**Kick-off: tracked bomb disposal robot**

Police and army bomb disposal teams need a remotely driven tracked robot with an arm and a gripper, so that nobody has to walk up to a suspect object. Their own workshops will maintain it with ordinary hand tools. We plan on 30 a year.

What it must do:

- Drive through a clear doorway of 750 mm. Weigh no more than 370 kg ready for use.
- Climb and descend 35° stairs without a load. Reach 4.5 km/h on level ground.
- Hold 20 kg in the gripper, 1.9 m beyond its own front end, straight ahead on level ground.
- Grip objects up to 150 mm wide with at least 200 N.
- Work ahead and to either side in a corridor where the vehicle can't turn round.
- Never let the operator tip it: with a load in the gripper, arm moves must stop while 10° to tipping still remains.
- Run for three hours of mixed driving and arm work on one charge, from a 24 V supply.
- Allow a battery change without taking off the arm.
- Stand rain, mud and hosing down. Electrical enclosures are to meet IP65.
- Take commands by radio and, where radio is jammed or forbidden, over a line from 120 m away.
- Show the operator the way ahead and the object in the gripper at the same time.
- Stay where it is, with its load held, when the power fails or the stop button is pressed.

We have a general machine and fabrication shop with sheet-metal work, welding, painting, assembly and an electronics bench. Regular suppliers cover castings, forgings, extrusions, plastic and rubber mouldings, gears, springs, heat treatment, printed parts and circuit boards. The usual catalogue houses supply drives, bearings and connectors.

The designer's answer:

## What the load and the stairs ask

Two cases size the robot. One is 20 kg held far ahead of the tracks; the other is the whole machine on a 35° stair. They want the weight in different places: behind the front wheels for reaching, toward the uphill end for climbing.

## Layout

| Choice | Taken | Alternative | Why it loses |
|---|---|---|---|
| Balance | hull slides 254 mm on the wheel beams | fixed beams | set back for stairs, they leave too little balance under the load |
| Working sideways | endless turret | turn the vehicle | tracks 1.17 m long and 0.65 m wide sweep over 1.3 m |
| Reach | boom of three tubes, 2 × 350 mm | one 700 mm stage | a 794 mm tube leaves under 100 mm of overlap; two stages leave about 390 |

With the beams forward, the front wheel stands 0.54 m ahead of the turret axis. From estimated masses, load and outstretched arm pull with about 65 kg·m about that wheel, and the rest of the robot holds with about 160. With the beams back, at 0.29 m, it would be about 85 against 105. By this estimate that leaves less than the 10° to tipping that the brief asks for.

The six pairs of road wheels on each side span 900 mm. Stair noses lie about 340 mm apart (280 mm tread / cos 35°), so at least two carry the track.

At full reach the arm lies 17° above level, with boom and forearm level. The pads are then 0.57 + 1.36 + 0.84 = 2.77 m from the turret axis, or 2.14 m beyond the tracks.

## Force at each axis

| Axis | Needed | Available |
|---|---|---|
| Track | 330 × 9.81 × sin 35° × 0.080 / 2 = 74 N m; about 87 with rubbing, 90 in a turn on the spot | 38 × 50/20 = 95 N m; 90 after losses, for 10 min; 120 at peak |
| Hull shift | about 1.6 kN on the stair | 2 × 4.5 kN |
| Turret | 1,060 × sin 10° = 184 N m on a 10° side slope | 42 × 102/17 = 252 N m; 230 after losses |
| Shoulder, lowest | about 1,060 N m | 6 kN × 0.247 m = 1,480 N m |
| Shoulder, past upright | about 540 N m | 6 kN × 0.095 m = 570 N m |
| Boom pitch | load 20 × 9.81 × 2.20 = 432 N m; about 677 with own weight | 2 × 7 kN × 0.052 m = 730 N m at the shortest lever |
| Head tilt | load 20 × 9.81 × 0.84 = 165 N m; about 198 in all | 22 × 40 × 0.25 = 220 N m |
| Telescope | about 400 N of weight, plus guide friction | 950 N |
| Gripper roll | 20 kg held 100 mm off axis: 20 N m | 8 × 60/20 = 24 N m; 22 after losses |

Totals marked "about" include estimated own weight.

The turret stands on a crossed roller bearing. At 1,060 N m its race, 148 mm across, sees 2 × 1,060 / 0.148 = 14 kN, of 77 kN static.

## Boom, arm and gripper

The tubes are square and stand on edge; their section stops them turning, so no key is needed. At the middle tube's mouth the 30 mm inner tube carries about 400 N m. The peg holes just behind leave it 1,600 mm³, so that is 250 MPa. Aluminium yields near 240 MPa, so both sliding tubes are 42CrMo4. The outer 50 mm tube sees about 120 MPa at its front saddle and stays aluminium.

A two-stage screw drives both stages from one motor, through a toothed belt at the rear.

The lower arm is open below so that its actuator can nest there. A 15 mm web therefore takes the twist from the turret.

In the gripper, one screw pulls a bronze nut that rocks both jaws. A clutch limits the nut to 2.6 kN, which gives 230 N or more on each pad. With friction of 0.5 the pads hold 2 × 0.5 × 230 = 230 N, against 196 N of load. That is too near to dropping it: to hold twice the load, each pad must press with 2 × 196 / (2 × 0.5) = 392 N, so screw, clutch and jaw motor must grow, and with them the spindle and bearings round the motor. The jaws open to about 170 mm at the tips. They rock, so the pads slant outward as they open. With the same friction they hold smooth objects up to about 70 mm wide, where the slant is 27° and no friction is left for the load.

## Keeping the tracks on

At 120 N m peak the sprocket pulls 120 / 0.080 = 1,500 N. A gas spring of 2,200 to 3,400 N pushes the front idler out at 45° and keeps at least that much tension while the hull shifts. The aramid ply in the track breaks at 40 kN.

Motor speed gives 168 rpm at the sprocket: 168/60 × 2π × 0.080 = 1.41 m/s, or 5.1 km/h.

## Pieces at 30 robots a year

Few pieces justify tooling. The track does, because it must be endless.

| Pieces | Material | Process | What it asks of the shape |
|---|---|---|---|
| Hull, drawer, arm walls | aluminium 5052 | laser, fold, weld | flat outlines; seats machined after welding |
| Decks, turret plates, yokes | aluminium 6061 | laser | through holes, tapped later |
| Gear cases, wheel beams, head block, palm | aluminium 6061 | milled from billet | pockets with cutter radii |
| Road wheels | acetal | turned | plain steps |
| Sprocket and cross shafts, drive gears, sliding tubes | 42CrMo4 | turned; hobbed; sawn and ground | shoulders and keyways |
| Ring gear | steel C45 | turned, hobbed | plain rim |
| Boom guides, pistons, jaw nut | phosphor bronze | milled | short blocks, exchanged when worn |
| Tracks | natural rubber on aramid | moulded | one tooth pitch all round |
| Belt and sensor covers, worm wheel guard | PA12 | powder printed | thin shells |
| Rear frame | mild steel S235 | sawn tube, laser, welded | straight cuts |

Motors, ball screw actuators, rails, slewing bearing, worm wheel, cameras, radio and reels are bought.

## Power and wiring

Two 12 V, 80 Ah batteries ride in a drawer with breakers and contactor. Six screws free its door; it slides out through the bow and unplugs itself, with deck and turret left on.

One bus carries power, commands and video to the motor boards, and passes the turret through a slip ring. Sealed M17 plugs part the wiring at hull, arm, head and forearm. The main loom hangs in a loop under the boom, inside a coiled lead, so both follow the telescope.

## Assembly and service

1. Weld and paint the hull; fit traction controller and drawer runners.
2. Fit track drives and tensioners, then the beams on their rails.
3. Slide the tracks on with idlers jacked in, outer wheels and sprockets off.
4. Fit boards and hull wiring, then rear frame, rear deck, aerials, main deck and turret.
5. Pin on the lower arm and cradle; clamp in the telescope, built on the bench.
6. Add head, gripper, leads and covers; slide in the drawer.

## Check against the brief

| Target | Verdict |
|---|---|
| 750 mm doorway | met: 650 mm |
| 370 kg | met: 330 kg |
| 35° stairs | torque by estimate 87 of 90 N m, with 120 at peak; torque, grip on the noses and balance to be tested |
| 4.5 km/h | met: 5.1 |
| 20 kg at 1.9 m | reach met: 2.14 m; grip too weak to hold the load safely, see the gripper above; strength and balance by estimate, to be tested |
| 150 mm, 200 N grip | missed for wide objects: the jaws open to 170 mm at the tips and press with 230 N, but beyond about 70 mm the slanted pads push a smooth object out; the jaws need links that keep their pads parallel, and shoulder, boom pitch and head tilt must be checked for the added weight |
| Work to either side | the turret turns the arm there; load and reach limited, see below; to be tested in a corridor |
| Stop 10° before tipping | inclinometer and axis sensors provided; to be tested |
| Three hours, 24 V | 1,920 Wh nominal; lead batteries give about three quarters of that in three hours, or 480 W on average; to be tested |
| Battery change, arm left on | missed as yet: six screws free the drawer with the arm left on, but at about 60 kg it's too much to carry, even for two people. A lifting trolley, low and narrow enough to reach in between the tracks, must take it off its runners. The door's foot hangs 20 mm below the tray, so a flat top won't do, and the trolley has to be worked out |
| Rain, mud, IP65 | missed as yet: gaskets, O-rings and sealed plugs fitted, but no seals are drawn at the arm's hoods, which cover motor boards, or in the gripper's housing; those joints need gaskets or sealant, then all to be tested |
| Radio, and line from 120 m | radio and 150 m of fibre fitted; to be tested with the operator's station, which isn't part of this design |
| Road and gripper in view | missed: there are four cameras, but the bus and the radio carry one picture, so the operator has to switch between them; the control board must take in turret and drive pictures separately and send both as one split picture |
| Holds without power | brakes or self-locking drives on tracks, hull shift, turret and arm; to be tested loaded |
| Upkeep with hand tools | not shown: a track change needs a puller for the sprocket's taper, and bearings need a press; ask the buyer whether the workshops have them |

Weak spots:

- **Sideways reach.** The full load at full reach abeam would tip the robot on the slightest slope. The control has to stop the arm earlier there. Its limits are still to be worked out, and the buyer to be asked what load is needed abeam.
- **Shoulder past upright, boom pitch at its shortest lever.** Only about 5% and 7% of force are spare, on estimated masses. Both must be worked out again with weighed pieces; if force is short, they need stronger actuators or earlier end switches.
- **Unsealed worm wheel at the wrist.** It runs in open-gear grease and needs cleaning after mud, at the worm, under a cover with two screws. This is still to be settled: either the buyer agrees to the cleaning, or the guard must get seals. Bare, its teeth could crush a finger, so a printed guard shuts them in over the whole tilt and leaves no gap wider than 2 mm. The tilt motor stands only 2.7 mm above the teeth, so the guard's rim is 1.5 mm thick.
- **Boom play.** The guides let the head roll by about a third of a degree each way. They have no adjuster and are replaced when worn.

## Jaws, drawer, picture and seals aren't ready

The model that follows still has the weak rocking jaws, a drawer to be carried and a single picture. All three hold up its release: the first two can hurt somebody, and the last hides either the road or the gripper. So do the missing seals, as water could reach the motor boards.

design.py (build123d, millimetres) builds the pieces and their assembly, and ends with product, the parts list, where each made piece names the folder of its shop programs. Its other words: bodies: what moves as one, the first standing still; joins: how the copies of a body hold; joints: a tree, each at 0 in the pose drawn; stops: copies that meet at the end of a range; loops: pins that close a linkage; couples: gears, screws, belts and cables; rolls: how it runs on the floor; cables: drawn only; order: each copy with the way it comes from, and how far; show: about six seconds of the product at work; along: threaded on before the wire is fixed; yearly: how many are made in a year; spec: the ratings, loads, sizes and flows of such a product; drives: what moves each axis; tools: tool points with their payload; harnesses: wires and cables with their ends, holds and runs, cut to length; tolerances: datums, sizes and fits that matter, by piece. Part 1 of 8:

FILE: design.py
"""Tracked bomb disposal robot: sliding hull, endless turret, telescopic arm and gripper. x forward, y left, z up."""

import math
from collections import defaultdict
from contextlib import contextmanager
from functools import cache

from build123d import *


def polar(radius, angle, centre=(0, 0)):
    return (centre[0] + radius * math.cos(math.radians(angle)), centre[1] + radius * math.sin(math.radians(angle)))


def circle_of(count, across, first=0, centre=(0, 0)):
    return [polar(across / 2, first + 360 * k / count, centre) for k in range(count)]


def grid(us, vs):
    return [(u, v) for u in us for v in vs]


def both(half, middle=0):
    return (middle - half, middle + half)


def shifted(spots, by):
    return [(u + by[0], v + by[1]) for u, v in spots]


def heading(a, b):
    return math.degrees(math.atan2(b[1] - a[1], b[0] - a[0]))


# ---- Standard sizes
PITCH = {3: 0.5, 4: 0.7, 5: 0.8, 6: 1, 8: 1.25, 10: 1.5, 12: 1.75, 17: 1}
CLEAR = {3: 3.4, 4: 4.5, 5: 5.5, 6: 6.6, 8: 9, 10: 11}
CAP_HEAD = {3: (5.5, 2.5), 4: (7, 3), 5: (8.5, 4), 6: (10, 5), 8: (13, 6), 10: (16, 8)}  # ISO 4762: head, socket
LEAD_IN, PLAY, TIGHT, SHRINK = 0.5, 0.06, 0.06, 0.02
# Every screw, stud, socket and gland goes in with sealing thread locker; flanges on the hull, the ring gear, turret table and hub lid, gear case covers and arm hoods lie in flange sealant
CORD_D, CORD_GROOVE, CORD_OFFSET = 2, (2.7, 1.5), 2.5  # O-ring squeezed 25%, groove filled 78%
GLAND_THREAD, FINE_PITCH, GLAND_SEAL, GLAND_L = 16, 1.5, 7.2, 44  # EN 60423 M16 x 1.5
SOCKET_TAIL, PLUG_THREAD, PLUG_RING = 8, 17, (8, 16)  # M17 circular connectors
BOOT_L, ELBOW, REAR_THREAD, REAR_PANEL_T, LOW_GLAND_L = 90, (54, 58), 20, 4, 14  # an elbow's height and reach; a socket that goes in from behind has M20 x 1.5
OUTLETS = {"Cable plug": ((0, 0, GLAND_L), "+Z"), "Booted plug": ((0, 0, BOOT_L), "+Z"), "Elbow plug": ((ELBOW[1], 0, ELBOW[0]), "+X"),
           "Panel socket": ((0, 0, -SOCKET_TAIL), "-Z"), "Booted socket": ((0, 0, -100), "-Z"), "Elbow socket": ((22, 0, -26), "+X")}
TIE_MOUNT_H, CLIP_BORE, CLIP_Z = 6, 4.5, 5
DATA_PLATE = (48, 22, 1)
BIG_KEY, SMALL_KEY = (8, 7, 4, 3.3), (5, 5, 3, 2.3)  # DIN 6885: width, height, depth in the shaft, depth in the hub
KEY_LENGTH, SPROCKET_KEY_L, GEAR_KEY_L = 16, 25, 45
B6001, B6003, B6202, B6206, B6807 = (12, 28, 8), (17, 35, 10), (15, 35, 11), (30, 62, 16), (35, 47, 7)  # ISO 15
BOARD, BOARD_T, BOARD_LIFT = (120, 70), 1.6, 6
BOARD_HOLES = grid(both(55), both(30))
BUS_X, BRIDGE_X, PORT_Y, CAMERA_PORT, TOOL_PORT = both(51), (-29, 0, 29), 26, (41, -24), (39, -13)
PINS = {
    "supply": ("VMOT", "VMOT", "+24V", "STOP", "GND", "GND", "GND", "COIL"),
    "bus": ("VMOT", "VMOT", "+24V", "VIDEO_P", "BUS_A", "GND", "GND", "GND", "VIDEO_N", "BUS_B"),
    "motor": ("VPOS", "POS{}", "GND", "M{}A", None, "M{}B"),
    "camera": ("VCAM", "GND", "LAMP", "CAM_P", "CAM_N", "GND"),
    "tool": ("VTOOL", "GND", "BUS_A", "BUS_B"),
    "traction": ("STOP", "GND", "DRIVE_A", "DRIVE_B"),
    "radio": ("VRADIO", "GND", "RADIO_TX", "RADIO_RX", "VIDEO_P", "VIDEO_N"),
    "stop": ("VSTOP", "STOP"),
    "hand": ("VHAND", "GND", "BUS_A", "BUS_B"),
}

# ---- Pose
TURRET_YAW, ARM_RISE, BOOM_RISE, HEAD_DROP, CAMERA_DROP = 30, 52, 1, 71, 10

# ---- Hull
HULL_HALF, SIDE_T, FLOOR_T, FLOOR_BEND = 200, 8, 6, 10  # plate thicknesses
HULL_IN = HULL_HALF - SIDE_T
TAIL_X, NOSE_X, FLOOR_Z, RIM_Z = -565, 430, 150, 366
HULL_LINE = [(TAIL_X, RIM_Z), (TAIL_X, 290), (-440, FLOOR_Z), (285, FLOOR_Z), (NOSE_X, 322), (NOSE_X, RIM_Z)]
RIM_T, RIM_W, GASKET_T, DECK_T, DECK_SEAM = 10, 24, 3, 10, -236
DECK_SPACER = (12, CLEAR[6], 2)  # decks and bow door are clamped on these, and squeeze their closed-cell EPDM gaskets by a third
DECK_UNDER = RIM_Z + RIM_T + DECK_SPACER[2]
DECK_Z = DECK_UNDER + DECK_T
DECK_SCREW_Y, SEAM_SCREW_Y = both(HULL_HALF - RIM_W / 2), (-100, 0, 100)
MAIN_DECK_SCREWS = grid((-150, -60, 70, 215, 400), DECK_SCREW_Y) + grid((DECK_SEAM + RIM_W / 2, NOSE_X - RIM_W / 2), SEAM_SCREW_Y)  # all clear of the drum, so that deck, turret and arm lift off as one
REAR_DECK_SCREWS = grid((-550, -275), DECK_SCREW_Y) + grid((DECK_SEAM - RIM_W / 2,), SEAM_SCREW_Y) + grid((TAIL_X + RIM_W / 2,), (-110, 125))
SHELF_T, SHELF_Z = 6, 290
FRONT_SHELF_X, REAR_SHELF_X = (305, 380), (-540, -398)
FRONT_SHELF_Z = 280
CONTROL_BOARD_AT, HULL_BOARD_AT = (-468, 0), (-468, 115)
RADIO_AT, RADIO_H, RADIO_SCREWS = (-468, -125), 24, grid(both(58), (0,))
BAY_FLOOR, BAY_WALL_X, BAY_WALL_TOP, BAY_WALL_HOLES = FLOOR_Z + FLOOR_T, (-186, -178), 345, grid(both(174), (246,))  # the drawer's bay
TRACTION_AT, TRACTION_SCREWS, TRACTION_STUDS = (0, 226), grid(both(82), both(50)), grid((-26, 26, 0), (-53,))  # behind the bay's wall
PHASE_STUDS = {side: grid((side * 60,), (-10, 15, 40)) for side in (-1, 1)}
RUNNER_X, RUNNER, RUNNER_Y, RUNNER_SCREWS = (-170, 270), (30, 15), both(150), (-140, 50, 250)
FLOOR_BREATHER = (250, 0)
SIDE_GLAND, SIDE_FLANGE = (-30, 234), (44, 16.5, 2)
LACING_X, LACING, LACING_Z, TIES_X, TIE_BRIDGE = (-155, 200), (20, 4), 255, (-140, -90), 9.5
TAIL_GLANDS, TAIL_SOCKET, FRAME_SCREWS = grid((-100, -20), (345,)), (20, 345), grid((-140, -60, 60, 140), (345,))
GRAB, GRAB_D, NOSE_GRAB, TAIL_GRAB = (100, 35), 10, (0, 350), (70, 310)
TAIL_BOSS = (24, 24)
HANGER, HANGER_LENGTH, HANGER_X, HANGER_FACING = (110, 110, 12), 110, (-310, 170), 2  # faced and drilled in one set-up after welding
RIB_T, RIB_X, RIB_DEEP = 10, both(42), (104, 36)
HANDLE_D, HANDLE_WALL, HANDLE_HALF, HANDLE_RISE, HANDLE_LEG_T = 22, 4, 176, 68, 12
HANDLE_LEG = [(-85, 0), (-35, 0), (15, 62, 8), (8, 84, 12), (-10, 82, 8)]
HANDLE_X, HANDLE_FEET = (327, -264), (-62, -44)
EYE_BOLTS = grid((345,), both(150))  # for lashing only: the robot is driven up ramps, or slung under its hull

# ---- Power drawer: batteries, breakers and contactor slide out through the bow on its door, and unplug themselves
DOOR_T, DOOR_HALF, WINDOW_HALF, DOOR_FOOT, SILL = 6, 197, 173, 7.5, 21.5  # foot and sill lie so far up the bow's slope
BOW_SLOPE, DOOR_GAP, DOOR_BOSS = heading(*HULL_LINE[3:5]), DECK_SPACER[2], (13, 20)
BOW = Pos(HULL_LINE[3][0], 0, FLOOR_Z) * Rot(0, -BOW_SLOPE, 0)
DOOR_FACE, DOOR_X = -DOOR_GAP - DOOR_T, NOSE_X + DOOR_GAP + DOOR_T
SLOPE_SCREWS, NOSE_SCREWS, GAS_OUTLETS = grid((32, 140), both(185)), grid(both(185), (352,)), grid((85,), both(83))
NOSE_BREATHER, ISOLATOR_AT, CHARGE_SOCKET_AT, KEY_SWITCH_AT = grid((-140, -90, 95, 140), (346,))
SWITCH_DEEP, SOCKET_DEEP, ISOLATOR_DEEP, ISOLATOR_STUDS = 36, 20, 40, grid(both(10), (0,))
TRAY_Z, TRAY_T, TRAY_BEND, DRAWER_HALF = BAY_FLOOR + RUNNER[1], 4, 4, 171
TRAY_LINE = [(-DRAWER_HALF, FRONT_SHELF_Z - SHELF_T), (-DRAWER_HALF, TRAY_Z), (DRAWER_HALF, TRAY_Z), (DRAWER_HALF, FRONT_SHELF_Z - SHELF_T)]
DRAWER_TAIL_X, DRAWER_TAIL_TOP, DRAWER_PINS, DRAWER_PIN = (-146, -140), 342, grid(both(125), (205,)), (16, 64)
DOCK, DOCK_AT, DOCK_SCREWS, DOCK_PORT, DOCK_SOCKET_DEEP = (130, 36), (0, 312), grid(both(75), (0,)), (-52, 0), 16
DOCK_STUDS = [(y, 0) for y, _ in TRACTION_STUDS[:2]]
BATTERY, BATTERY_GAP, BATTERY_X, BATTERY_Z = (350, 166, 175), 0.3, 85, TRAY_Z + TRAY_T  # its largest sizes
BATTERY_POLES, POLE_Z, POLE_STEP, BATTERY_VENT_Z = grid(both(145), (0,)), 157, 60, 130
BATTERY_PAD, BATTERY_BAR_LIFT, BATTERY_BAR, BATTERY_STOP, POST_D, POST_X = (220, 36, 5), 4, (36, 6), (32, 300, 6), 16, 191
FUSES_AT, CONTACTOR_AT, POWER_H = (338, 95), (338, -28), 36
FUSE_SCREWS, CONTACTOR_SCREWS = grid((0,), both(62)), grid((0,), both(42))
FUSE_STUDS, CONTACTOR_STUDS = [(-18, 10), *grid(both(18), (-40,)), (18, 40), (18, 0)], grid(both(18), (18,)) + grid(both(18), (-18,))
BUS_BAR, NUT_M6 = (16, 3), (10, 5.2)
FUSE_BAR_L, TRACTION_BAR_L = FUSES_AT[1] + FUSE_STUDS[1][1] - CONTACTOR_AT[1] - CONTACTOR_STUDS[0][1], DOCK_AT[1] - TRACTION_AT[1] + TRACTION_STUDS[0][1]
DOCK_PLUG_DEEP = BAY_WALL_X[1] - BAY_WALL_X[0] + POWER_H

# ---- Running gear
TRACK_Y, TRACK_W, BAND_T, TOOTH_W, TRACK_TEETH = 271, 90, 8, 52, 76
TRACK_CORD = (84, 1.6)  # aramid ply on the pitch line: 40 kN at break, 0.1% of stretch at 1500 N
CORD_PIN_D = 2.5  # the mould's pins hold the ply by its edges
TOOTH, CLEAT = (22, 10, 15), (30, 16, 19)  # root, tip, height
WHEEL_Z, WHEEL_PITCH, WHEEL_COUNT, REAR_WHEEL_X = 80, 180, 6, -380
WHEEL_X = [REAR_WHEEL_X + WHEEL_PITCH * k for k in range(WHEEL_COUNT)]
TREAD_D, FLANGE_D, FLANGE_T, WHEEL_OUT, WHEEL_GAP = 106, 115, 8, 54, 3
WHEEL_DIMPLES, SMALL_DIMPLES, CAP_D, CAP_T = circle_of(5, 72, 20), circle_of(5, 72, 56), 32, 5
BEAM_X, BEAM_Z, BEAM_HALF = (-410, 550), (56, 128), 25
SPACER_X, SPACER = [x + WHEEL_PITCH / 2 for x in WHEEL_X[:-1]], (40, 50)
SPACER_HOLES = both(13)
SPACER_SCREWS = shifted(grid(SPACER_X, SPACER_HOLES), (0, WHEEL_Z))
STRIP_L, STRIP_T, STRIP_SCREWS, SCREW_SUNK = 170, 6, both(50), 1  # a stair's nose presses the track's teeth on these strips
CHANNEL, CHANNEL_Y = (100, 25, 14), 213
RAIL_W, RAIL_H, CARRIAGE, CARRIAGE_HOLES = 34, 29, (112, 70, 48), grid(both(25), both(25))  # size 35 profile rail with low carriages
RAIL_SINK, RAIL_GROOVES = 12, grid(both(RAIL_W / 2), (19,))
SHIFT, OVERRUN, RAIL_PITCH = (-234, 20), 3, 80  # of the beams under the hull; the stops stand beyond the end switches
RAIL_X = (HANGER_X[0] - CARRIAGE[0] / 2 - SHIFT[1] - OVERRUN, HANGER_X[1] + CARRIAGE[0] / 2 - SHIFT[0] + OVERRUN)
RAIL_SCREWS = [(x, WHEEL_Z) for x in range(-360, 460, RAIL_PITCH)]
RAIL_STOP_D, RAIL_STOP_H = 16, 17
RAIL_STOPS = grid((RAIL_X[0] - RAIL_STOP_D / 2, RAIL_X[1] + RAIL_STOP_D / 2), (WHEEL_Z + 26,))
CHANNEL_X = (-407, 505)
RAIL_Y = CHANNEL_Y - CHANNEL[2]
HANGER_Y, RAIL_CAP = RAIL_Y - CARRIAGE[2] + HANGER_FACING, (14, 3)
SHIFT_EYE, SHIFT_ROD_EYE = (-318, 182), (492, 156)
EYE_D, EYE_HALF, PIN_HEAD = 13, 13, (20, 4)
ANCHOR = [(-440, 150, 4), (-425, 138, 4), (-262, 138, 4), (-262, 208, 8), (-327, 208, 8), (-358, 173, 20), (-440, 173, 8)]
ANCHOR_SCREWS, ANCHOR_T, ANCHOR_STUD_D, ANCHOR_THREAD = [*grid((-415, -355, -280), (163,)), (-280, 194)], 15, 36, 20
BEAM_LUG, BEAM_LUG_SCREWS = (36, 17), both(27)

# ---- Track drive
SPROCKET_AT, SPROCKET_TEETH, SPROCKET_D, SPROCKET_FLANGE_D = (-470, 287), 14, 152.4, 168
SPROCKET_Y, SPROCKET_WEB_Y, SPROCKET_CUP_D, SPROCKET_HUB_D = (TRACK_Y, 325), 303, 100, 54
TAPER, TAPER_DRAW, SPROCKET_CAP = 0.1, 1, (40, 9)  # 1:10 seat; the cap's M10 draws it up with 20 kN, so that it holds 210 N m without its key
SPROCKET_FACE_Y = SPROCKET_Y[1] - SPROCKET_CAP[1]
SPROCKET_RING_Y, TOOTH_POCKET_Y, SPROCKET_PILOT = 236, both(TOOTH_W / 2 + 2, TRACK_Y), (108, 3)
SPROCKET_SCREWS = circle_of(SPROCKET_TEETH // 2, 122, 180 / SPROCKET_TEETH)
SPOKES, SPOKE_WINDOW = 5, [(21, 0, 4.5), (53, -25, 4.5), (58, 0, 20), (53, 25, 4.5)]
MOTOR_AT, MOTOR_BACK, MOTOR_SCREWS, MOTOR_D, MOTOR_PILOT = (-329, 275), 44, circle_of(4, 66, 45), 130, 46  # the pinion passes the pilot's bores
DRIVE_MODULE, PINION_TEETH, GEAR_TEETH, GEAR_Y = 2, 20, 50, (208, 226)
NEAR, FAR = DRIVE_MODULE * (PINION_TEETH + GEAR_TEETH) / 2, DRIVE_MODULE * GEAR_TEETH
SPAN = math.dist(MOTOR_AT, SPROCKET_AT)
IDLE_AT = polar(NEAR, heading(MOTOR_AT, SPROCKET_AT) + math.degrees(math.acos((NEAR**2 + SPAN**2 - FAR**2) / (2 * NEAR * SPAN))), MOTOR_AT)
CASE_Y, CASE_FLOOR_Y, CASE_COVER_T, COVER_BOSS, CASE_BOSS = (HULL_HALF, 228), 206, 6, (78, 283), (78, 185)
CASE_OUTLINE, CASE_POCKETS, CASE_BOLT_R = [(SPROCKET_AT, 71), (IDLE_AT, 58), (MOTOR_AT, 43)], (108, 108, 50), 62
CASE_SCREWS, CASE_DOWELS, COVER_SCREWS = ([polar(CASE_BOLT_R, a, SPROCKET_AT) for a in angles] for angles in ((20, 105, 190, 270), (75, 245), (45, 130, 215, 290)))
COVER_SCREWS += [polar(CASE_BOLT_R, a, IDLE_AT) for a in both(39, heading(IDLE_AT, MOTOR_AT))]
CASE_SCREW_Y, CASE_FLOOR_SCREWS, CASE_DOWEL = 217, circle_of(2, 72, 100, IDLE_AT), (8, 16)
CONE_D, CONE_TIP_Y, CONE_SPIGOT, IDLE_BUSH, SEAL = (70, 40), 258, 46, (16, 20, 10, 26, 1.9), (30, 55, 7)
IDLE_BUSH_BORE = IDLE_BUSH[0] + 0.04  # sized to E7 once the bushes are in their gear, to run on an m6 dowel
SHAFT_Y, OUTER_BEARING_Y, SPROCKET_SEAT_Y, SPROCKET_KEY_Y, SHIM_D, IDLE_PIN_Y = CASE_FLOOR_Y - B6206[2], 258, 285, 300, 38, (HULL_HALF, 235)
GEAR_HUB, GEAR_KEY_Y, PINION_SHIM = (48, OUTER_BEARING_Y - 2), 232, (24, B6003[0], 1.5)
TAPER_D, TAPER_KEY_D = (B6206[0] - TAPER * (y - SPROCKET_SEAT_Y) for y in (SPROCKET_FACE_Y, SPROCKET_KEY_Y))

# ---- Track tensioner: along its slope from the idler's axis
IDLER_AT, TENSION_SLOPE, TENSION = (434, 364), 45, (-38, 40)  # the whole shift takes -16 to 27 of it; the rest is recoil, and takes up a band 25 too short or 19 too long
TENSION_BRACKET = [(-264, 100, 8), (-108, 108, 3), (-80, 63), (-80, -47, 10), (-125, -78, 10), (-222, -78), (-308, 34)]
BRACKET_T, BRACKET_SCREWS = 20, [(-124, 80), (-209, 53), (-268, 42), (-246, 0)]
BRACKET_RIB, BRACKET_RIB_H = [(-110, 106, 3), (-263, 98, 6), (-274, 81, 6), (-259, 60, 6), (-226, 59, 3), (-226, 68, 3), (-254, 69, 5), (-254, 85, 5), (-110, 93, 3)], 4
IDLER_ARM = [(-26, -20, 3), (-26, -45, 3), (-154, -87, 8), (-186, -74, 10), (-198, -52, 10), (-190, -32, 5), (-92, -31, 20), (-76, -20, 10)]  # its lower edge is straight, to clear the track's teeth
IDLER_ARM_T, IDLER_HUB_D, GUIDE_AT, GUIDE_D, GUIDE_WASHER = 8, 60, (-137, -55), 16, ((40, 4), (20, 7))
IDLER_ARM_Y = TRACK_Y - BEAM_HALF + IDLER_ARM_T / 2  # it passes inboard of the shift actuator's rod
HUB_LUG_A, HUB_LUG_HALF, HUB_EAR, IDLER_ARM_SCREWS = (-78, -60), 16, (36, 8), grid((-38, -66), both(29))  # a hub suits either side
GUIDE_BAR_D, GUIDE_BAR_NECK, GUIDE_BAR_TAIL, GUIDE_BUSH, GUIDE_BUSHES = 20, 18, -222, (23, 30), (-176, -146)
POT_A, POT_D, POT_FLANGE, PLUG_T = (-229, -133), 50, (41, 7), 5
POT_SCREWS = grid((*both(32, sum(POT_A) / 2), sum(POT_A) / 2), (33,))
POT_CAP, POT_CAP_BOSS, POT_END_SCREWS = (56, 9), (30, 16.5), circle_of(2, 39, 90)
GAS_SPRING_D, GAS_SPRING, ROD_STUD = 25, (110, 15, 149), (8, 8)  # body, rod, fitted length; it keeps 1500 N or more in the track, the drive's peak pull
ROD_END_A, PLUNGER_COLLAR = POT_A[0] + GAS_SPRING[2], (17, 12)
POT_FOOT_T, POT_FOOT_SINK, RECOIL_A, POT_FOOT_SCREWS = 32, 3.5, HUB_LUG_A[0] + TENSION[0], [(-108, 33), (-246, 33)]
POT_FOOT = [(-234, -18, 3), (RECOIL_A, -18, 3), (RECOIL_A, 20, 6.5), (-98, 20, 3), (-98, 43, 3), (-256, 43, 3), (-256, 22, 3), (-234, 22, 6.5)]
POT_SOLE = HULL_HALF + BRACKET_T + POT_FOOT_T - TRACK_Y
GUIDE_BAR_Y = POT_SOLE - POT_FOOT_T / 2

# ---- Actuators: closed length, stroke, gear case length, motor end, motor's angle from the eyes' axis, rear eye, rod eye
SHIFT_ACTUATOR = (576, 254, 112, 222, 90, EYE_D, EYE_D)
SHOULDER_ACTUATOR = (506, 305, 58, 186, 20, EYE_D, 25)
ELBOW_EYE_D = 20
ELBOW_ACTUATOR = (404, 203, 58, 172, 90, ELBOW_EYE_D, ELBOW_EYE_D)
TUBE_SHORT = {576: 70, 506: 44, 404: 47}
ACTUATOR_TUBE_D, ACTUATOR_ROD_D, ACTUATOR_MOTOR_D, ACTUATOR_OFFSET, ACTUATOR_FOOT = 50, 28, 64, 70, 21

# ---- Turret
TURRET_MODULE, RING_TEETH, TURRET_PINION_TEETH, RING_H, RING_BORE = 2.5, 102, 17, 24, 160
SLEW, SLEW_RECESS = (90, 210, 25), 2  # crossed roller bearing
SLEW_Z = DECK_Z + RING_H - SLEW_RECESS
SLEW_OUTER_SCREWS, RING_SCREWS, SLEW_INNER_SCREWS = circle_of(12, 187), circle_of(12, 187, 15), circle_of(12, 112, 15)  # the holes of an RU148
TABLE_Z, TABLE_T, DRUM_D, SKIRT_T = 472, 12, 365, 3
TABLE_UNDER, SKIRT_Z = TABLE_Z - TABLE_T, DECK_Z + 3
HUB_D, HUB_FLANGE, HUB_BORE, HUB_PILOT, TABLE_SCREWS = 140, (226, 14), 60, 80, [polar(100, a) for a in (0, 60, 90, 120, 165, 195, 240, 270, 300)]  # clear of the welds
HUB_LID, HUB_LID_SCREWS = (112, 90, 6), grid(both(48), both(30))
DRUM_SCREWS, DRUM_FLANGE = circle_of(6, 338, 12), (308, 10)
PINION_R = TURRET_MODULE * (RING_TEETH + TURRET_PINION_TEETH) / 2
TURRET_MOTOR_ANGLE, SENSOR_ANGLE, NOSE_D = 36, -76, 49
TURRET_MOTOR_AT, SENSOR_AT = polar(PINION_R, TURRET_MOTOR_ANGLE), polar(PINION_R, SENSOR_ANGLE)
TURRET_MOTOR_SCREWS, SENSOR_SCREWS = [(-24, -31), (19, -31), (-31, 10)], [polar(30, SENSOR_ANGLE + a) for a in both(90)]
SENSOR_SHAFT_D, SENSOR_FLAT, SENSOR_HUB, SET_SCREW = 10, 4.5, (26, 9), (4, 8)
SENSOR_COVER, SENSOR_COVER_Y, SENSOR_COVER_SCREWS = (74, 54, 2.5), (-172, -116), grid(both(44), (6,))
SLIP_RING, SLIP_RING_SCREWS, DECK_BORE, TAB_W, HUB_NOTCH = (54, 62), circle_of(3, 68), 40, 8, 35
SLIP_RING_TAIL = (38, 23)  # its socket looks aft, above the drawer
SHOULDER_Z, CHEEK_R, CHEEK_Y, PIVOT_D, PIVOT_CAP = 724, 80, (52, 64), 25, (46, 5)
PEDESTAL_WEB, WEB_GLAND, CHEEK_GLANDS = (-74, 8, 585), (-34, 523), grid((-22, 14), (598,))
LIFT_EYE, LIFT_LUG_T = (131, 514), 10
LIFT_LUG = [(100, TABLE_Z), (160, TABLE_Z), (146, 530, 16), (116, 530, 16)]
JUNCTION_X, JUNCTION_Z, JUNCTION_DEEP, JUNCTION_WALL = (-78, 66), (486, 644), 50, 5
JUNCTION_POCKET = (JUNCTION_X, JUNCTION_Z, JUNCTION_WALL, 14)
JUNCTION_SCREWS, JUNCTION_BOARD_AT = grid((-71, 59), (493, 637)), (-6, 542)
JUNCTION_GLANDS, JUNCTION_SPARE, JUNCTION_PLATE = grid((-52, -21, 10, 41), (608,)), (-12, 530), (-38, 503)
LINE_REEL, LINE_REEL_SCREWS = (148, 58), circle_of(4, 60, 30, (0, SHOULDER_Z))

# ---- Lower arm: along it from the shoulder, and across
ARM_HALF, ARM_T, ARM_HUB_D, PIVOT_BUSH = 50, 6, 44, (25, 28, 21.5, 35, 1.5)
HUB_HALF = CHEEK_Y[0] - PIVOT_BUSH[4] - 0.2
ELBOW_AT, CROSS_AT = (615, 75), (558, -121)
ARM_SIDE = [(-62, 44, 44), (-62, -62, 50), (430, -130, 200), (574, -150, 24), (642, -17, 10), (644, 104, 28), (586, 104, 28), (560, 20, 40), (480, -45, 20), (75, -45), (75, 44, 6)]
ARM_WEB_U, ARM_WEB_W, ARM_WEB_T = (74, 580), -56, 15  # the arm is open below, so its web takes the turret's torque
HOOD_T, HOOD_BEND, HOOD_FOOT = 2, 2, -44.5
TALL_HOOD, LOW_HOOD = (75.3, 233, 40), (233.3, 466, -3)  # from, to, top
BULKHEAD_T, BULKHEAD_WINDOW, HOOD_SCREW_W = 10, (26, -44, -11), -34
BULKHEAD_U = (80, 228, 460)
HOOD_FRAME_U = BULKHEAD_U[1] + BULKHEAD_T
GUSSET_W, CLIP_SCREWS = (14, -30), grid((110, 312), (-52,))  # the gussets' heights at rear and front
SPARE_PORTS, PORT_STRIP = grid((380, 410, 440), (0,)), (28, 6)
REAR_BULKHEAD_GLANDS, MIDDLE_BULKHEAD_GLANDS, FRONT_BULKHEAD_GLANDS = [(-20, 22)], grid((-30, 0, 30), (18,)), grid(both(26), (-21,))
PANEL, PANEL_AT, PANEL_SCREWS, PANEL_HOLE = (80, 38, 6), (146, 10), grid(both(34), (0,)), 14
ARM_BOARDS_U, BROW_U, BROW_W = (152, 330), 630, (-15, 45)
ELBOW_ACTUATOR_Y, SLEEVE_D = 104, 32

# ---- Boom: along it from the elbow; heights from the tubes' axis, but the cradle's tail and bars from the elbow
TUBE_RISE, TELESCOPE_STAGE = 70, 350
CRADLE_TAIL, CRADLE_BAR_W, CRADLE_BOSS_D = (-390, -14), (-16, 20), 46
SADDLE_U, SADDLE_L, CLAMP_R, CLAMP_GAP = (-275, -80), 70, 40, 1
CLAMP_HALF, CLAMP_ROUND, CLAMP_RELIEF, CLAMP_SEAT, CLAMP_SCREW_Y, SADDLE_SCREW_U = 45, 33, (17, 25), 14, 38.5, both(22)  # a round relief in the vee for the cutter
OUTER_TUBE, MIDDLE_TUBE, INNER_TUBE = (50, 3, 6, -371, 423), (40, 3, 5, -316, 464), (30, 3, 4, -274, 487)  # side, wall, corner, from, to
# All three are seamless, cold-drawn precision tube; the sliding two are ground on their flats, and the guides are milled to suit each set
FLAT_GROUND, SLIDE_PLAY = 0.1, 0.04  # on each flat; both stages together roll by 0.35 degrees each way
GUIDE_L, GUIDE_PLAY, PISTON_L, PISTON_SPIGOT, SCREW_D = 16, 0.15, (30, 20), 18, (12, 20)  # first and second stage
STOP_GUIDE_U = [tube[4] - 2 * GUIDE_L - TELESCOPE_STAGE for tube in (OUTER_TUBE, MIDDLE_TUBE)]  # these ride on the sliding tubes, and meet those in the mouths
DOG_SCREW, GUIDE_PEG, PEG_SUNK = (5, 4.5, 3.5, 1.5), (4, 4.5), 0.15  # ISO 4028 M5 x 6: size, thread, dog, its length
FIRST_NUT, SECOND_NUT = (36, 11, 42, 5, 4), (26, 14, 32, 4, 3)  # body, its length, square flange, its thickness, screws
NUT_SCREWS = {nut: grid(both(half), both(half)) for nut, half in ((FIRST_NUT, 16), (SECOND_NUT, 12))}
SLEEVE_THRUST, SLEEVE_COLLAR, SLEEVE_PLAY = (35, 1, 4), (34, 6), 0.3  # AXK 2035 between washers AS 2035: outside, washer, in all
SLEEVE_ROOM, SLEEVE_KEY = 2 * SLEEVE_THRUST[2] + SLEEVE_COLLAR[1] + SLEEVE_PLAY, (3, 2.5, 20)  # the key's width, depth and length
SLEEVE_U = MIDDLE_TUBE[3] - PISTON_L[0] + FIRST_NUT[1]
THRUST_U, THRUST_D, THRUST_SCREWS = -401, 76, circle_of(4, 60, 45)
DRIVE_PLATE_SCREWS, THRUST_SPIGOT, TUBE_SCREW_U, SCREW_LEAD = circle_of(4, 60), 20, -361, 3
BOOM_MOTOR_Y, DRIVE_PLATE_T, BELT_COVER, BOOM_MOTOR_SCREWS, MOTOR_SPACER = -95, 8, (54, 56, 3), circle_of(4, 80, 45), (12, 20)
BELT_COVER_SCREWS = (BOOM_MOTOR_Y + 10, -10)
BELT_TAKE_UP = (-1.5, 4)  # of the motor in its slots
PULLEY_D, PULLEY_L, PULLEY_FLAT, BELT_U = 49.8, 35, 5, (-433, -418)  # HTD 5M, 32 teeth
CAMERA_CLAMP_U, BOOM_CAMERA_AT, BOOM_CAMERA_RISE = 228, (296, 83), 13
CAMERA_BAND_D, HINGE_W, KNUCKLE_D, KNUCKLE_HALF, HINGE_PIN_D, HINGE_PIN_L = 84, -46, 14, 17, 6, 60
DRUM_BOOT = 20  # the boot on the lead of the camera's tilt drive
LEVER_AT, LEVER_EAR, LEVER_STUD = (14, 50), (18, 12), (6, 30)  # from the clamp's middle; the ear's thickness and half width
CAMERA_PLATE = [(196, CLAMP_R), (196, 56), (296, 118, 22), (334, 70, 20), (324, 34, 3), (266, 34), (266, CLAMP_R)]
CAMERA_PLATE_T, DRUM_HOLES = 10, circle_of(3, 32, 90)
BOOM_CAMERA_X, BOOM_CAMERA_Y, BOOM_CAMERA_Z, BOOM_CAMERA_PORT = (-68, 60), (26.2, 82), (-26, 40), (54, 4)
PLUG_BRACKET_LINE, PLUG_BRACKET_Y, PLUG_BRACKET_BEND = [(232, -39), (310, -39), (310, -76)], (30, 62), 4
PLUG_BRACKET_PORT, PLUG_BRACKET_SCREWS = (46, -59), grid((240, 255), (35,))
BOOM_CAMERA_SCREWS = shifted(DRUM_HOLES, BOOM_CAMERA_AT)

# ---- Head
TUBE_END, HEAD_U, HEAD_HALF, HEAD_H, WRIST_U = (48, 32, 52), (510, 612.5), 30, 27, 661
HEAD_SIDE_SCREWS, TONGUE_RECESS = grid((527, 589), (18,)), ((616, 640), both(17), 4)  # the screws take the cable clips of a tool
HOOK_AT = (530, 0)
TUBE_END_TAIL, TUBE_PIN_U, HEAD_BOLT_U, TONGUE_Y, WRIST_BUSH = 80, 475, 546, -7, (20, 23, 11.5, 30, 1.5)
HEAD_PIN_U, HEAD_PIN_D = 524, 10  # reamed through block and tube end together
WORM_MODULE, WORM_TEETH, WORM_D, WORM_L, WORM_BORE, WHEEL_Y, WHEEL_HUB_D = 2.5, 40, 30, 32, 12, (-5, 19), 76
WORM_AT = (WRIST_U - (WORM_MODULE * WORM_TEETH + WORM_D) / 2, sum(WHEEL_Y) / 2)  # it stands upright in the block, behind the wheel
WORM_LEAD = math.degrees(math.atan(WORM_MODULE / WORM_D))
WHEEL_RIM_D = WORM_MODULE * (WORM_TEETH + 3)  # the wheel runs in open-gear grease, under a guard
GUARD_R, GUARD_FLAT, GUARD_CHEEK_T, GUARD_DISC_T, GUARD_SKIRT_U = (54.4, 55.9), 0.2, 2, 9, 640  # its rim passes between the teeth and the tilt motor
GUARD_Y, GUARD_SCREW_Y = (TONGUE_Y - GUARD_DISC_T, HEAD_HALF), TONGUE_Y - GUARD_DISC_T / 2
GUARD_SCREWS = [("+X", WRIST_U, (GUARD_SCREW_Y, 0)), ("+Z", 0, (WRIST_U, GUARD_SCREW_Y)), ("-Z", 0, (WRIST_U, GUARD_SCREW_Y))]  # each looks out from the wrist's axis
THROAT_SECTIONS = [(WHEEL_Y[1] - WHEEL_Y[0]) * k / 8 for k in range(-4, 5)]
WORM_CASE_U, WORM_CASE_W, WORM_POCKET = 562, (-36, 30), (19, 25)  # the pocket's half width and half height
TILT_MOTOR_SCREWS, TILT_PILOT, WORM_BUSH = [(570, 22), (570, -2), (605, -20)], 28, (12, 14, 10)
WORM_KEY, WORM_KEY_L = (4, 4, 2.5, 1.8), 32  # DIN 6885
WORM_THRUST, WORM_END_PLAY = (26, 1, 4), 0.3  # AXK 1226 between washers AS 1226: outside, washer, in all
WORM_COVER_T, WORM_COVER_SCREWS = 3, grid((582, 605), (-30.5,))
TILT_MOTOR_YAW, TILT_CAN_AT, TILT_CAN_D, TILT_CAN = 24, (-29, 38), 75, (-105, -33)  # the can lies beside its own worm wheel, and points aft and to the right
TILT_MOTOR_FEET = [polar(math.dist(WORM_AT, spot), heading(WORM_AT, spot) - TILT_MOTOR_YAW) for spot in TILT_MOTOR_SCREWS]
WHEEL_SCREWS, WRIST_CAP, WRIST_CAP_SCREWS = [polar(30, 18), polar(30, -58), polar(23, -110)], (38, 4), circle_of(4, 29, 45)
WHEEL_PINS, WHEEL_PIN = [polar(30, -20), polar(18, 160)], (8, 24, 1.5)  # spring pins give with the scatter of the holes; 5 kN each at the peak torque, of 21 that shear one
GLAND_PLATE_U, GLAND_PLATE_T, HEAD_GLANDS, GLAND_PLATE_SCREWS = 522, 4, grid((64,), (47, 87)), grid((540, 555), (15,))
GLAND_PLATE_LINE, GLAND_PLATE_BEND = [(GLAND_PLATE_U, 82), (GLAND_PLATE_U, HEAD_HALF), (WORM_CASE_U + 2, HEAD_HALF)], 5

# ---- Forearm and gripper: along them from the wrist, and across
YOKE, YOKE_WINDOW = [(-24, -29, 4), (-26, 21, 4), (96, 39, 60), (132, 33), (132, -40), (85, -48, 10)], (18, (48, -2))
YOKE_Y, YOKE_BLOCK_S, YOKE_SCREWS = (32, 42), (106, 132), grid((117,), (-26, 19))
YOKE_PINS = grid(YOKE_SCREWS[0][:1], (-14, 7))  # spring pins pass the worm wheel's torque from the left yoke into the block
TOOL_TUBE, TOOL_TUBE_SUNK, TOOL_PIN_S = (56, 4, 366), 4, 317
TOOL_CLAMP_S, TOOL_STRAP_S, BAND_R, BAND_FOOT, TOOL_SEAT_WAIST = (248, 272), (290, 302), 33, (42, -22), 24  # the seat's waist between the bands
TOOL_CLAMP_POST, TOOL_CLAMP_EYE, TOOL_CLAMP_TOP = (9, 16), 16, 78
CAMERA_DISC, DISC_HUB, CAMERA_DISC_SCREWS, TOOL_CAMERA_SCREWS = (112, 26), (44, 10), grid((sum(TOOL_CLAMP_S) / 2,), both(10)), grid((-36,), both(26))
HOLDER, HOLDER_DEEP, HOLDER_T = (44, 30, 118), 90, 54  # foot, mouth, length
TRAY_S, TRAY_HALF, TRAY_UNDER, TOOL_TRAY_T = (208, 390), 68, -52, 6
TRAY_SCREWS = grid((sum(TOOL_CLAMP_S) / 2, sum(TOOL_STRAP_S) / 2), both(36))
FOREARM, FOREARM_S, LID_S, LID_T, FOREARM_PLATE_S = (60, 50, 4, 2), (212, 670), (540, 668), 2, 460
FOREARM_T = TRAY_UNDER - FOREARM[1] / 2
LID_SCREWS = grid((556, 661), both(15, FOREARM_T))
PLUG_TAB_S, PLUG_TAB_GLAND = 214, (-50, -82)
REAR_RAIL, REAR_RAIL_S, REAR_RAIL_HOLES = (30, 15, 3), (84, 236), grid(range(100, 200, 20), (0,))
OUTPUT_UNIT_S, OUTPUT_UNIT_H, OUTPUT_UNIT_SCREWS = (400, 530), 24, grid((407, 523), (FOREARM_T,))  # on the forearm's left side
GRIP_TUBE, GRIP_S, ROLL_T, GRIP_PLUG, GRIP_LIP = (80, 100, 4, 10), (545, 680), 10, 10, 5
GRIP_T = TRAY_UNDER + GRIP_TUBE[1] / 2
GRIP_SCREW_T, GRIP_GLAND = (-14, 30), (-22, 10)
GRIP_TOP, GRIP_HOOD_S, GRIP_HOOD_T, GRIP_HOOD_BEND = GRIP_T + GRIP_TUBE[1] / 2, (557, 668), 1.5, 8
GRIP_HOOD_LINE = [(-GRIP_TUBE[0] / 2, 0), (-GRIP_TUBE[0] / 2, GRIP_TOP), (GRIP_TUBE[0] / 2, GRIP_TOP), (GRIP_TUBE[0] / 2, 0)]
GRIP_HOOD_SCREWS, GRIP_TOP_SCREWS = grid((577, 612, 647), (14,)), grid((591, 633), (0,))
CAPSULE_L, CAPSULE_SCREWS = 28, grid((0,), both(17, ROLL_T))
CAPSULE_POSTS, CAPSULE_POST_L, CAPSULE_PLATE_T = grid(both(27), (37,)), 100, 5
CAPSULE_S = GRIP_S[1] - GRIP_PLUG - CAPSULE_POST_L
BLADE_T, BLADE_SLOT = 3, (4, 6)  # the rotor's blade floats in a slot of the jaw motor's end cap
NECK_D, NECK_END, SPINDLE_BORE, SPINDLE_FLANGE = 62, 715, 29, (58, 7)
ROLL_MODULE, ROLL_TEETH, ROLL_GEAR_S, ROLL_GEAR_BORE = 1, (60, 20), (656, 668), 34
ROLL_PINION_HUB = (14, 5.5)
ROLL_BUSH, ROLL_JOURNAL_D = WORM_BUSH, WORM_BUSH[0] - 0.03  # a bush in the wrist neck carries the pinion's far end
ROLL_MOTOR_L, ROLL_MOTOR_T = 72, ROLL_T - ROLL_MODULE * sum(ROLL_TEETH) / 2
ROLL_PLATE_S, ROLL_POSTS, ROLL_MOTOR_SCREWS = (646, 650), grid(both(26), (ROLL_MOTOR_T - 3,)), grid(both(13), (ROLL_MOTOR_T,))
PALM_S, PALM_HALF, PALM_BASE, PALM_WINDOW, PALM_D = (723, 774), (20, 34), 9, (749, 32), 75
PALM_SCREWS, JAW_MOTOR_SCREWS = grid((0,), both(23.5)), grid((0,), both(10))
PALM_PILOT = (34, 3)
JAW_T, JAW_PIVOT, JAW_PIN_D, JAW_LEVER, JAW_LEVER_LAG, JAW_KNOB_D, JAW_HUB_D, JAW_NECK = 16, (766, 27), 8, 15, 21, 9, 18, 5.2
JAW_KNOB = polar(JAW_LEVER, -90 - JAW_LEVER_LAG, JAW_PIVOT)
JAW_OPEN = 10  # as drawn; finger and pad are sized shut, with the pad's face on the axis
JAW_POSE = Pos(*JAW_PIVOT) * Rot(0, 0, JAW_OPEN) * Pos(-JAW_PIVOT[0], -JAW_PIVOT[1])
JAW_FINGER = [(766, 20.5), (820, 10, 6), (829, 2), (847, 2), (847, 4.5), (829, 14, 30), (766, 33.5)]
FINGER_T, FINGER_ROOT_D, FINGER_NOTCHES = 9, 26, [polar(reach, heading(*JAW_FINGER[:2]), (766, 19.5)) for reach in (36, 42, 48)]
PAD_S, PAD_T, JAW_NUT, JAW_TRAVEL, JAW_SQUEEZE = (829, 847), 2, (18, 16, 11), (-2.4, 13.2), 1
NUT_GUIDE_S, NUT_GUIDE_R = 737, 6.5  # the nut slides in a channel in the palm's cheeks
JAW_NUT_TAIL = (10, 10.5, 4.5)  # length, half gap and corner of a fork that stays in the channel when the jaws are open
JAW_MOTOR_L, JAW_COLLAR, COLLAR_SUNK = 100, (12, 8, 7), 4  # the collar ends the opening stroke in the nut's recess
JAW_THREAD = [JAW_KNOB[0] - PALM_S[0] + reach for reach in (JAW_TRAVEL[0] - JAW_SQUEEZE - JAW_NUT[0] / 2, JAW_TRAVEL[1] + JAW_NUT[0] / 2 - COLLAR_SUNK)]
CLAW = [(733, 17, 2), (750, 20, 6), (759, 32, 4), (778, 32, 6), (797, 29), (790, 39, 10), (765, 41, 30), (733, 31, 3)]
CLAW_T, CLAW_SCREWS = 3, [(738, 23), (748, 25)]

# ---- Rear deck
BOX, BOX_Y, BOX_Z, BOX_X, BOX_WALL, BOX_LID_T = (146, 80, 122), 132, 444, {-1: -477, 1: -402}, 6, 5
BOX_LAND, BOX_LID_SCREWS = 12, grid((-66, 0, 66), (5, 117))
BOX_PANEL, BOX_PANEL_SCREWS = ((-71, 71), (11, 111), 3), [*grid(both(36), (19, 103)), *grid(both(60), (61,))]
BOX_POCKET = (both(BOX[0] / 2), (0, BOX[2]), BOX_WALL, BOX_LAND)
BOX_GLANDS, PAN_Y, PAN_SCREWS = grid((60,), (40, 82)), 172, grid(both(56), both(23))
PAN_FOOT, PAN_RISER, PAN_WIRE_HOLE = (124, 60), 40, 25
PAN_SEAL_D = 38  # of the O-ring round the wire hole, in the box and in the riser
STAND, STAND_L, STAND_Y, STAND_SCREW_X, DECK_LUG, STAND_SHIFT = (66, 56, 5), 134, 167, both(34), (110, 20), -22
STAND_X = {side: x + side * STAND_SHIFT for side, x in BOX_X.items()}
PAN_RANGE, TILT_RANGE, CAMERA_YAW = 170, 60, {-1: 0, 1: -8}  # each way from ahead and from level
TILT_AT, PAN_BODY_HALF, CRADLE_TOP, CRADLE_HALF = (-22, 60), 36, 64, (42, 43)
CAMERA_X, CAMERA_BODY, CAMERA_NOSE, LAMP_X, LAMP_BODY = (-88, 88), (62, 70), 40, (-64, 42), (46, 44)
CAMERA_SCREWS, LAMP_SCREWS, CAMERA_KNOB = grid(both(8, -4), (CRADLE_TOP + 7,)), grid((-30, 14), (CRADLE_TOP + 26,)), (-6, CRADLE_TOP + 38)
CAMERA_INLET, LAMP_INLET, LAMP_OUTLET, PAN_OUTLET = (0, CRADLE_TOP + 48), (-46, 0), (0, LAMP_SCREWS[0][1]), (-47, (0, 28))
LAMP_TOP = LAMP_OUTLET[1] + LAMP_BODY[1] / 2
SOCKET_L = 14
REEL_AT, REEL_D, REEL_Z, REEL_SCREWS = (-505, 10), 222, (416, 545), circle_of(4, 70, 45)
REEL_DRIVE, REEL_DRIVE_Z, FAIRLEAD = [(-198, -112, 14), (-62, -112, 3), (-66, -98, 3), (-108, -48, 6), (-198, -48, 14)], 392, ((-189, -101), (-163, -101), 606)
REAR_DECK_GLANDS, STOP_AT, STOP_THREAD, SPEAKER_AT = [(-316, -140), (-298, 108)], (-300, 40), 22, (-360, -80)
PENDANT, PENDANT_AT, PENDANT_LEAN, PENDANT_Y = (215, 90, 68), (-300, 462), 126, -30
PENDANT_PLACE = Pos(PENDANT_AT[0], PENDANT_Y, PENDANT_AT[1]) * Rot(0, 180 - PENDANT_LEAN, 0)
HOLSTER_T, HOLSTER_BEND, HOLSTER_W, HOLSTER_SCREWS = 5, 6, 84, grid((-296,), both(18, PENDANT_Y))
PENDANT_PEG, PENDANT_KNOB, PEG, PENDANT_TAIL = (-135, 0), (-85, 0), (6, 16), (66, 22)  # it lifts off the peg when the knob is undone
FRAME_TUBE, FRAME_Y, FRAME_Z, FRAME_END_X, FRAME_PLATE_T = (40, 30, 2), 180, 350, -700, 6
FRAME_POST_X, FRAME_LEAN, FRAME_TOP_Z, FRAME_TOP = -672, 12, 656, (50, 8)
FRAME_POST_L = (FRAME_TOP_Z - FRAME_Z - FRAME_TUBE[0] / 2) / math.cos(math.radians(FRAME_LEAN))
FRAME_TOP_X = FRAME_POST_X - FRAME_POST_L * math.sin(math.radians(FRAME_LEAN))
AERIAL_Y, WHIP_OFFSET, WHIP_LEAN = (-180, -102, 150), (36, 30), 8  # mast, disc, whip
TETHER_EYE, TETHER_EYE_T = [(-8, 0), (-5, -40), (-18, -104, 13), (18, -104, 13), (5, -40), (8, 0)], 8
MAST_D, MAST_SPRING_H, MAST_TOP, MAST_OFFSET, RADOME_Z = 20, 90, 932, 34, (774, 1112, 1208)
MAST_FOOT = FRAME_TOP_Z + FRAME_TOP[1] + MAST_SPRING_H
MAST_CLAMP_Z, MAST_CLAMP_H, MAST_CLAMP_T, MAST_CLAMP_HALF, MAST_CLAMP_SCREWS = 905, 44, 14, 19, grid(both(14.5), both(16))


# ======== Features. A sketch square to X has (y, z), to Y (x, z), to Z (x, y).
CUT = Mode.SUBTRACT
CENTRE = [(0, 0)]

FLATS = ("+Y", "-Y", "+Z", "-Z")
WAYS = {"+X": (1, 0, 0), "-X": (-1, 0, 0), "+Y": (0, 1, 0), "-Y": (0, -1, 0), "+Z": (0, 0, 1), "-Z": (0, 0, -1)}


def point(axis, level, spot=(0, 0)):
    u, v = spot
    return {"X": (level, u, v), "Y": (u, level, v), "Z": (u, v, level)}[axis]


def plane(axis, level):
    return {"X": Plane.YZ.offset(level), "Y": Plane.XZ.offset(-level), "Z": Plane.XY.offset(level)}[axis]


def facing(way, level, spot=(0, 0)):
    """The place on a face whose own z points along way."""
    return Location(Plane(point(way[1], level, spot), x_dir=(0, 1, 0) if way[1] == "X" else (1, 0, 0), z_dir=WAYS[way]))


def outline(corners):
    """A face through corners (u, v) or (u, v, radius)."""
    with BuildSketch(mode=Mode.PRIVATE) as sketch:
        spots = [c[:2] for c in corners]
        clockwise = sum(a[0] * b[1] - a[1] * b[0] for a, b in zip(spots, spots[1:] + spots[:1])) < 0
        Polygon(*(spots[::-1] if clockwise else spots), align=None)
        for u, v, radius in (c for c in corners if len(c) == 3 and c[2]):
            fillet(sketch.vertices().sort_by_distance((u, v, 0))[0], radius)
    return sketch.sketch


def prism(axis, span, shape, mode=Mode.ADD):
    """Extrudes a sketch, or a list of corners, over span."""
    face = outline(shape) if isinstance(shape, list) else shape
    extrude(plane(axis, min(span)) * face, amount=abs(span[1] - span[0]), dir=WAYS["+" + axis], mode=mode)


def slab(axis, span, us, vs, radius=0, mode=Mode.ADD):
    prism(axis, span, [(us[0], vs[0], radius), (us[1], vs[0], radius), (us[1], vs[1], radius), (us[0], vs[1], radius)], mode)


def rod(axis, span, d, spots=CENTRE, mode=Mode.ADD):
    with BuildSketch(mode=Mode.PRIVATE) as sketch:
        with Locations(*spots):
            Circle(d / 2)
    prism(axis, span, sketch.sketch, mode)


def holes(axis, span, d, spots=CENTRE):
    rod(axis, span, d, spots, CUT)


def slot(axis, span, a, b, width, mode=Mode.ADD):
    with BuildSketch(mode=Mode.PRIVATE) as sketch:
        with Locations(((a[0] + b[0]) / 2, (a[1] + b[1]) / 2)):
            SlotCenterToCenter(math.dist(a, b), width, rotation=heading(a, b))
    prism(axis, span, sketch.sketch, mode)


def hexagon(axis, span, flats, spot=(0, 0), mode=Mode.ADD):
    prism(axis, span, circle_of(6, flats / math.cos(math.pi / 6), 0, spot), mode)


def turned(profile, edge=LEAD_IN, places=(Location(),), mode=Mode.ADD):
    """Revolves a closed profile of (diameter, z); its square outside corners are chamfered by edge."""
    spots = [Vector(d / 2, z) for d, z in profile]
    sense = sum(a.cross(b).Z for a, b in zip(spots, spots[1:] + spots[:1]))
    corners = []
    for before, here, after in zip(spots[-1:] + spots, spots, spots[1:] + spots[:1]):
        a, b = before - here, after - here
        square = edge and here.X > 0 and abs(a.dot(b)) < 1e-6 and b.cross(a).Z * sense > 0 and min(a.length, b.length) > 2.5 * edge
        corners += [here + a.normalized() * edge, here + b.normalized() * edge] if square else [here]
    solid = Solid.revolve((Plane.XZ * outline([(c.X, c.Y) for c in corners])).face(), 360, Axis.Z)
    add([place * solid for place in places], mode=mode)


def stepped(start, *steps, bore=0, edge=LEAD_IN, place=Location()):
    """A turned body along z from start: each step is (diameter, up to z)."""
    profile, z = [(bore, start)], start
    for d, end in steps:
        profile += [(d, z), (d, end)]
        z = end
    turned([*profile, (bore, z)], edge, [place])


def sunk(way, level, spots, profile):
    turned([(0, 0), *((d, -depth) for d, depth in profile)], 0, [facing(way, level, s) for s in spots], CUT)


def tapped(way, level, size, depth, spots=CENTRE):
    """Blind threads in the face that looks along way, each with its tap drill three pitches deeper."""
    core, end = round(size - PITCH[size], 1), depth + 3 * PITCH[size]
    sunk(way, level, spots, [(size, 0), (size, depth), (core, depth), (core, end), (0, end + 0.18 * core)])


def countersunk(way, level, size, depth, spots=CENTRE, below=0):
    head = 2.24 * size + 2 * below  # ISO 10642
    sunk(way, level, spots, [(head, 0), (CLEAR[size], (head - CLEAR[size]) / 2), (CLEAR[size], depth), (0, depth)])


def counterbored(way, level, size, sink, depth, spots=CENTRE):
    head = CAP_HEAD[size][0] + 1
    sunk(way, level, spots, [(head, 0), (head, sink), (CLEAR[size], sink), (CLEAR[size], depth), (0, depth)])


def seat(way, level, d, depth, spots=CENTRE):
    """A bore with a lead-in."""
    sunk(way, level, spots, [(d + 2 * LEAD_IN, 0), (d, LEAD_IN), (d, depth), (0, depth)])


def keyway(bore, key, span, spot=(0, 0)):
    slab("Z", span, (spot[0], spot[0] + bore / 2 + key[3]), both(key[0] / 2, spot[1]), mode=CUT)


def key_seat(d, key, middle, length=KEY_LENGTH):
    ends = both((length - key[0]) / 2, middle)
    slot("X", (d / 2 - key[2], d / 2), (0, ends[0]), (0, ends[1]), key[0], CUT)


def wrapped(circles):
    """The taut line round circles (centre, radius), taken anticlockwise, as a face."""
    normals = [heading(a, b) - math.degrees(math.acos((ra - rb) / math.dist(a, b))) for (a, ra), (b, rb) in zip(circles, circles[1:] + circles[:1])]
    edges = []
    for k, (centre, radius) in enumerate(circles):
        come, go = normals[k - 1], normals[k]
        ahead, ahead_radius = circles[(k + 1) % len(circles)]
        edges.append(Edge.make_three_point_arc(*(polar(radius, a, centre) for a in (come, come + (go - come) % 360 / 2, go))))
        edges.append(Edge.make_line(polar(radius, go, centre), polar(ahead_radius, go, ahead)))
    return Face(Wire(edges))


def folded(line, thickness, radius):
    """The section of a sheet that lies left of line and is bent at its corners, with that inside radius."""
    ways = [heading(a, b) for a, b in zip(line, line[1:])]
    right, left = [], []
    for spot, come, go in zip(line, ways[:1] + ways, ways + ways[-1:]):
        turn = (go - come + 180) % 360 - 180
        radii = (radius + thickness, radius) if turn > 0 else (radius, radius + thickness) if turn else (0, 0)
        right.append((*spot, radii[0]))
        left.append((*polar(thickness / math.cos(math.radians(turn / 2)), come + turn / 2 + 90, spot), radii[1]))
    return right + left[::-1]


def angle_section(wide, high, wall):
    return [(0, 0), (wide, 0), (wide, wall), (wall, wall), (wall, high), (0, high)]


def channel_section(wide, high, wall):
    half = wide / 2
    return [(-half, 0), (half, 0), (half, high), (half - wall, high), (half - wall, wall), (wall - half, wall), (wall - half, high), (-half, high)]


def box_tube(axis, span, wide, high, wall, radius, middle=(0, 0)):
    slab(axis, span, both(wide / 2, middle[0]), both(high / 2, middle[1]), radius)
    slab(axis, span, both(wide / 2 - wall, middle[0]), both(high / 2 - wall, middle[1]), max(radius - wall, 0), CUT)


def backlash(module):
    return 0.06 * module
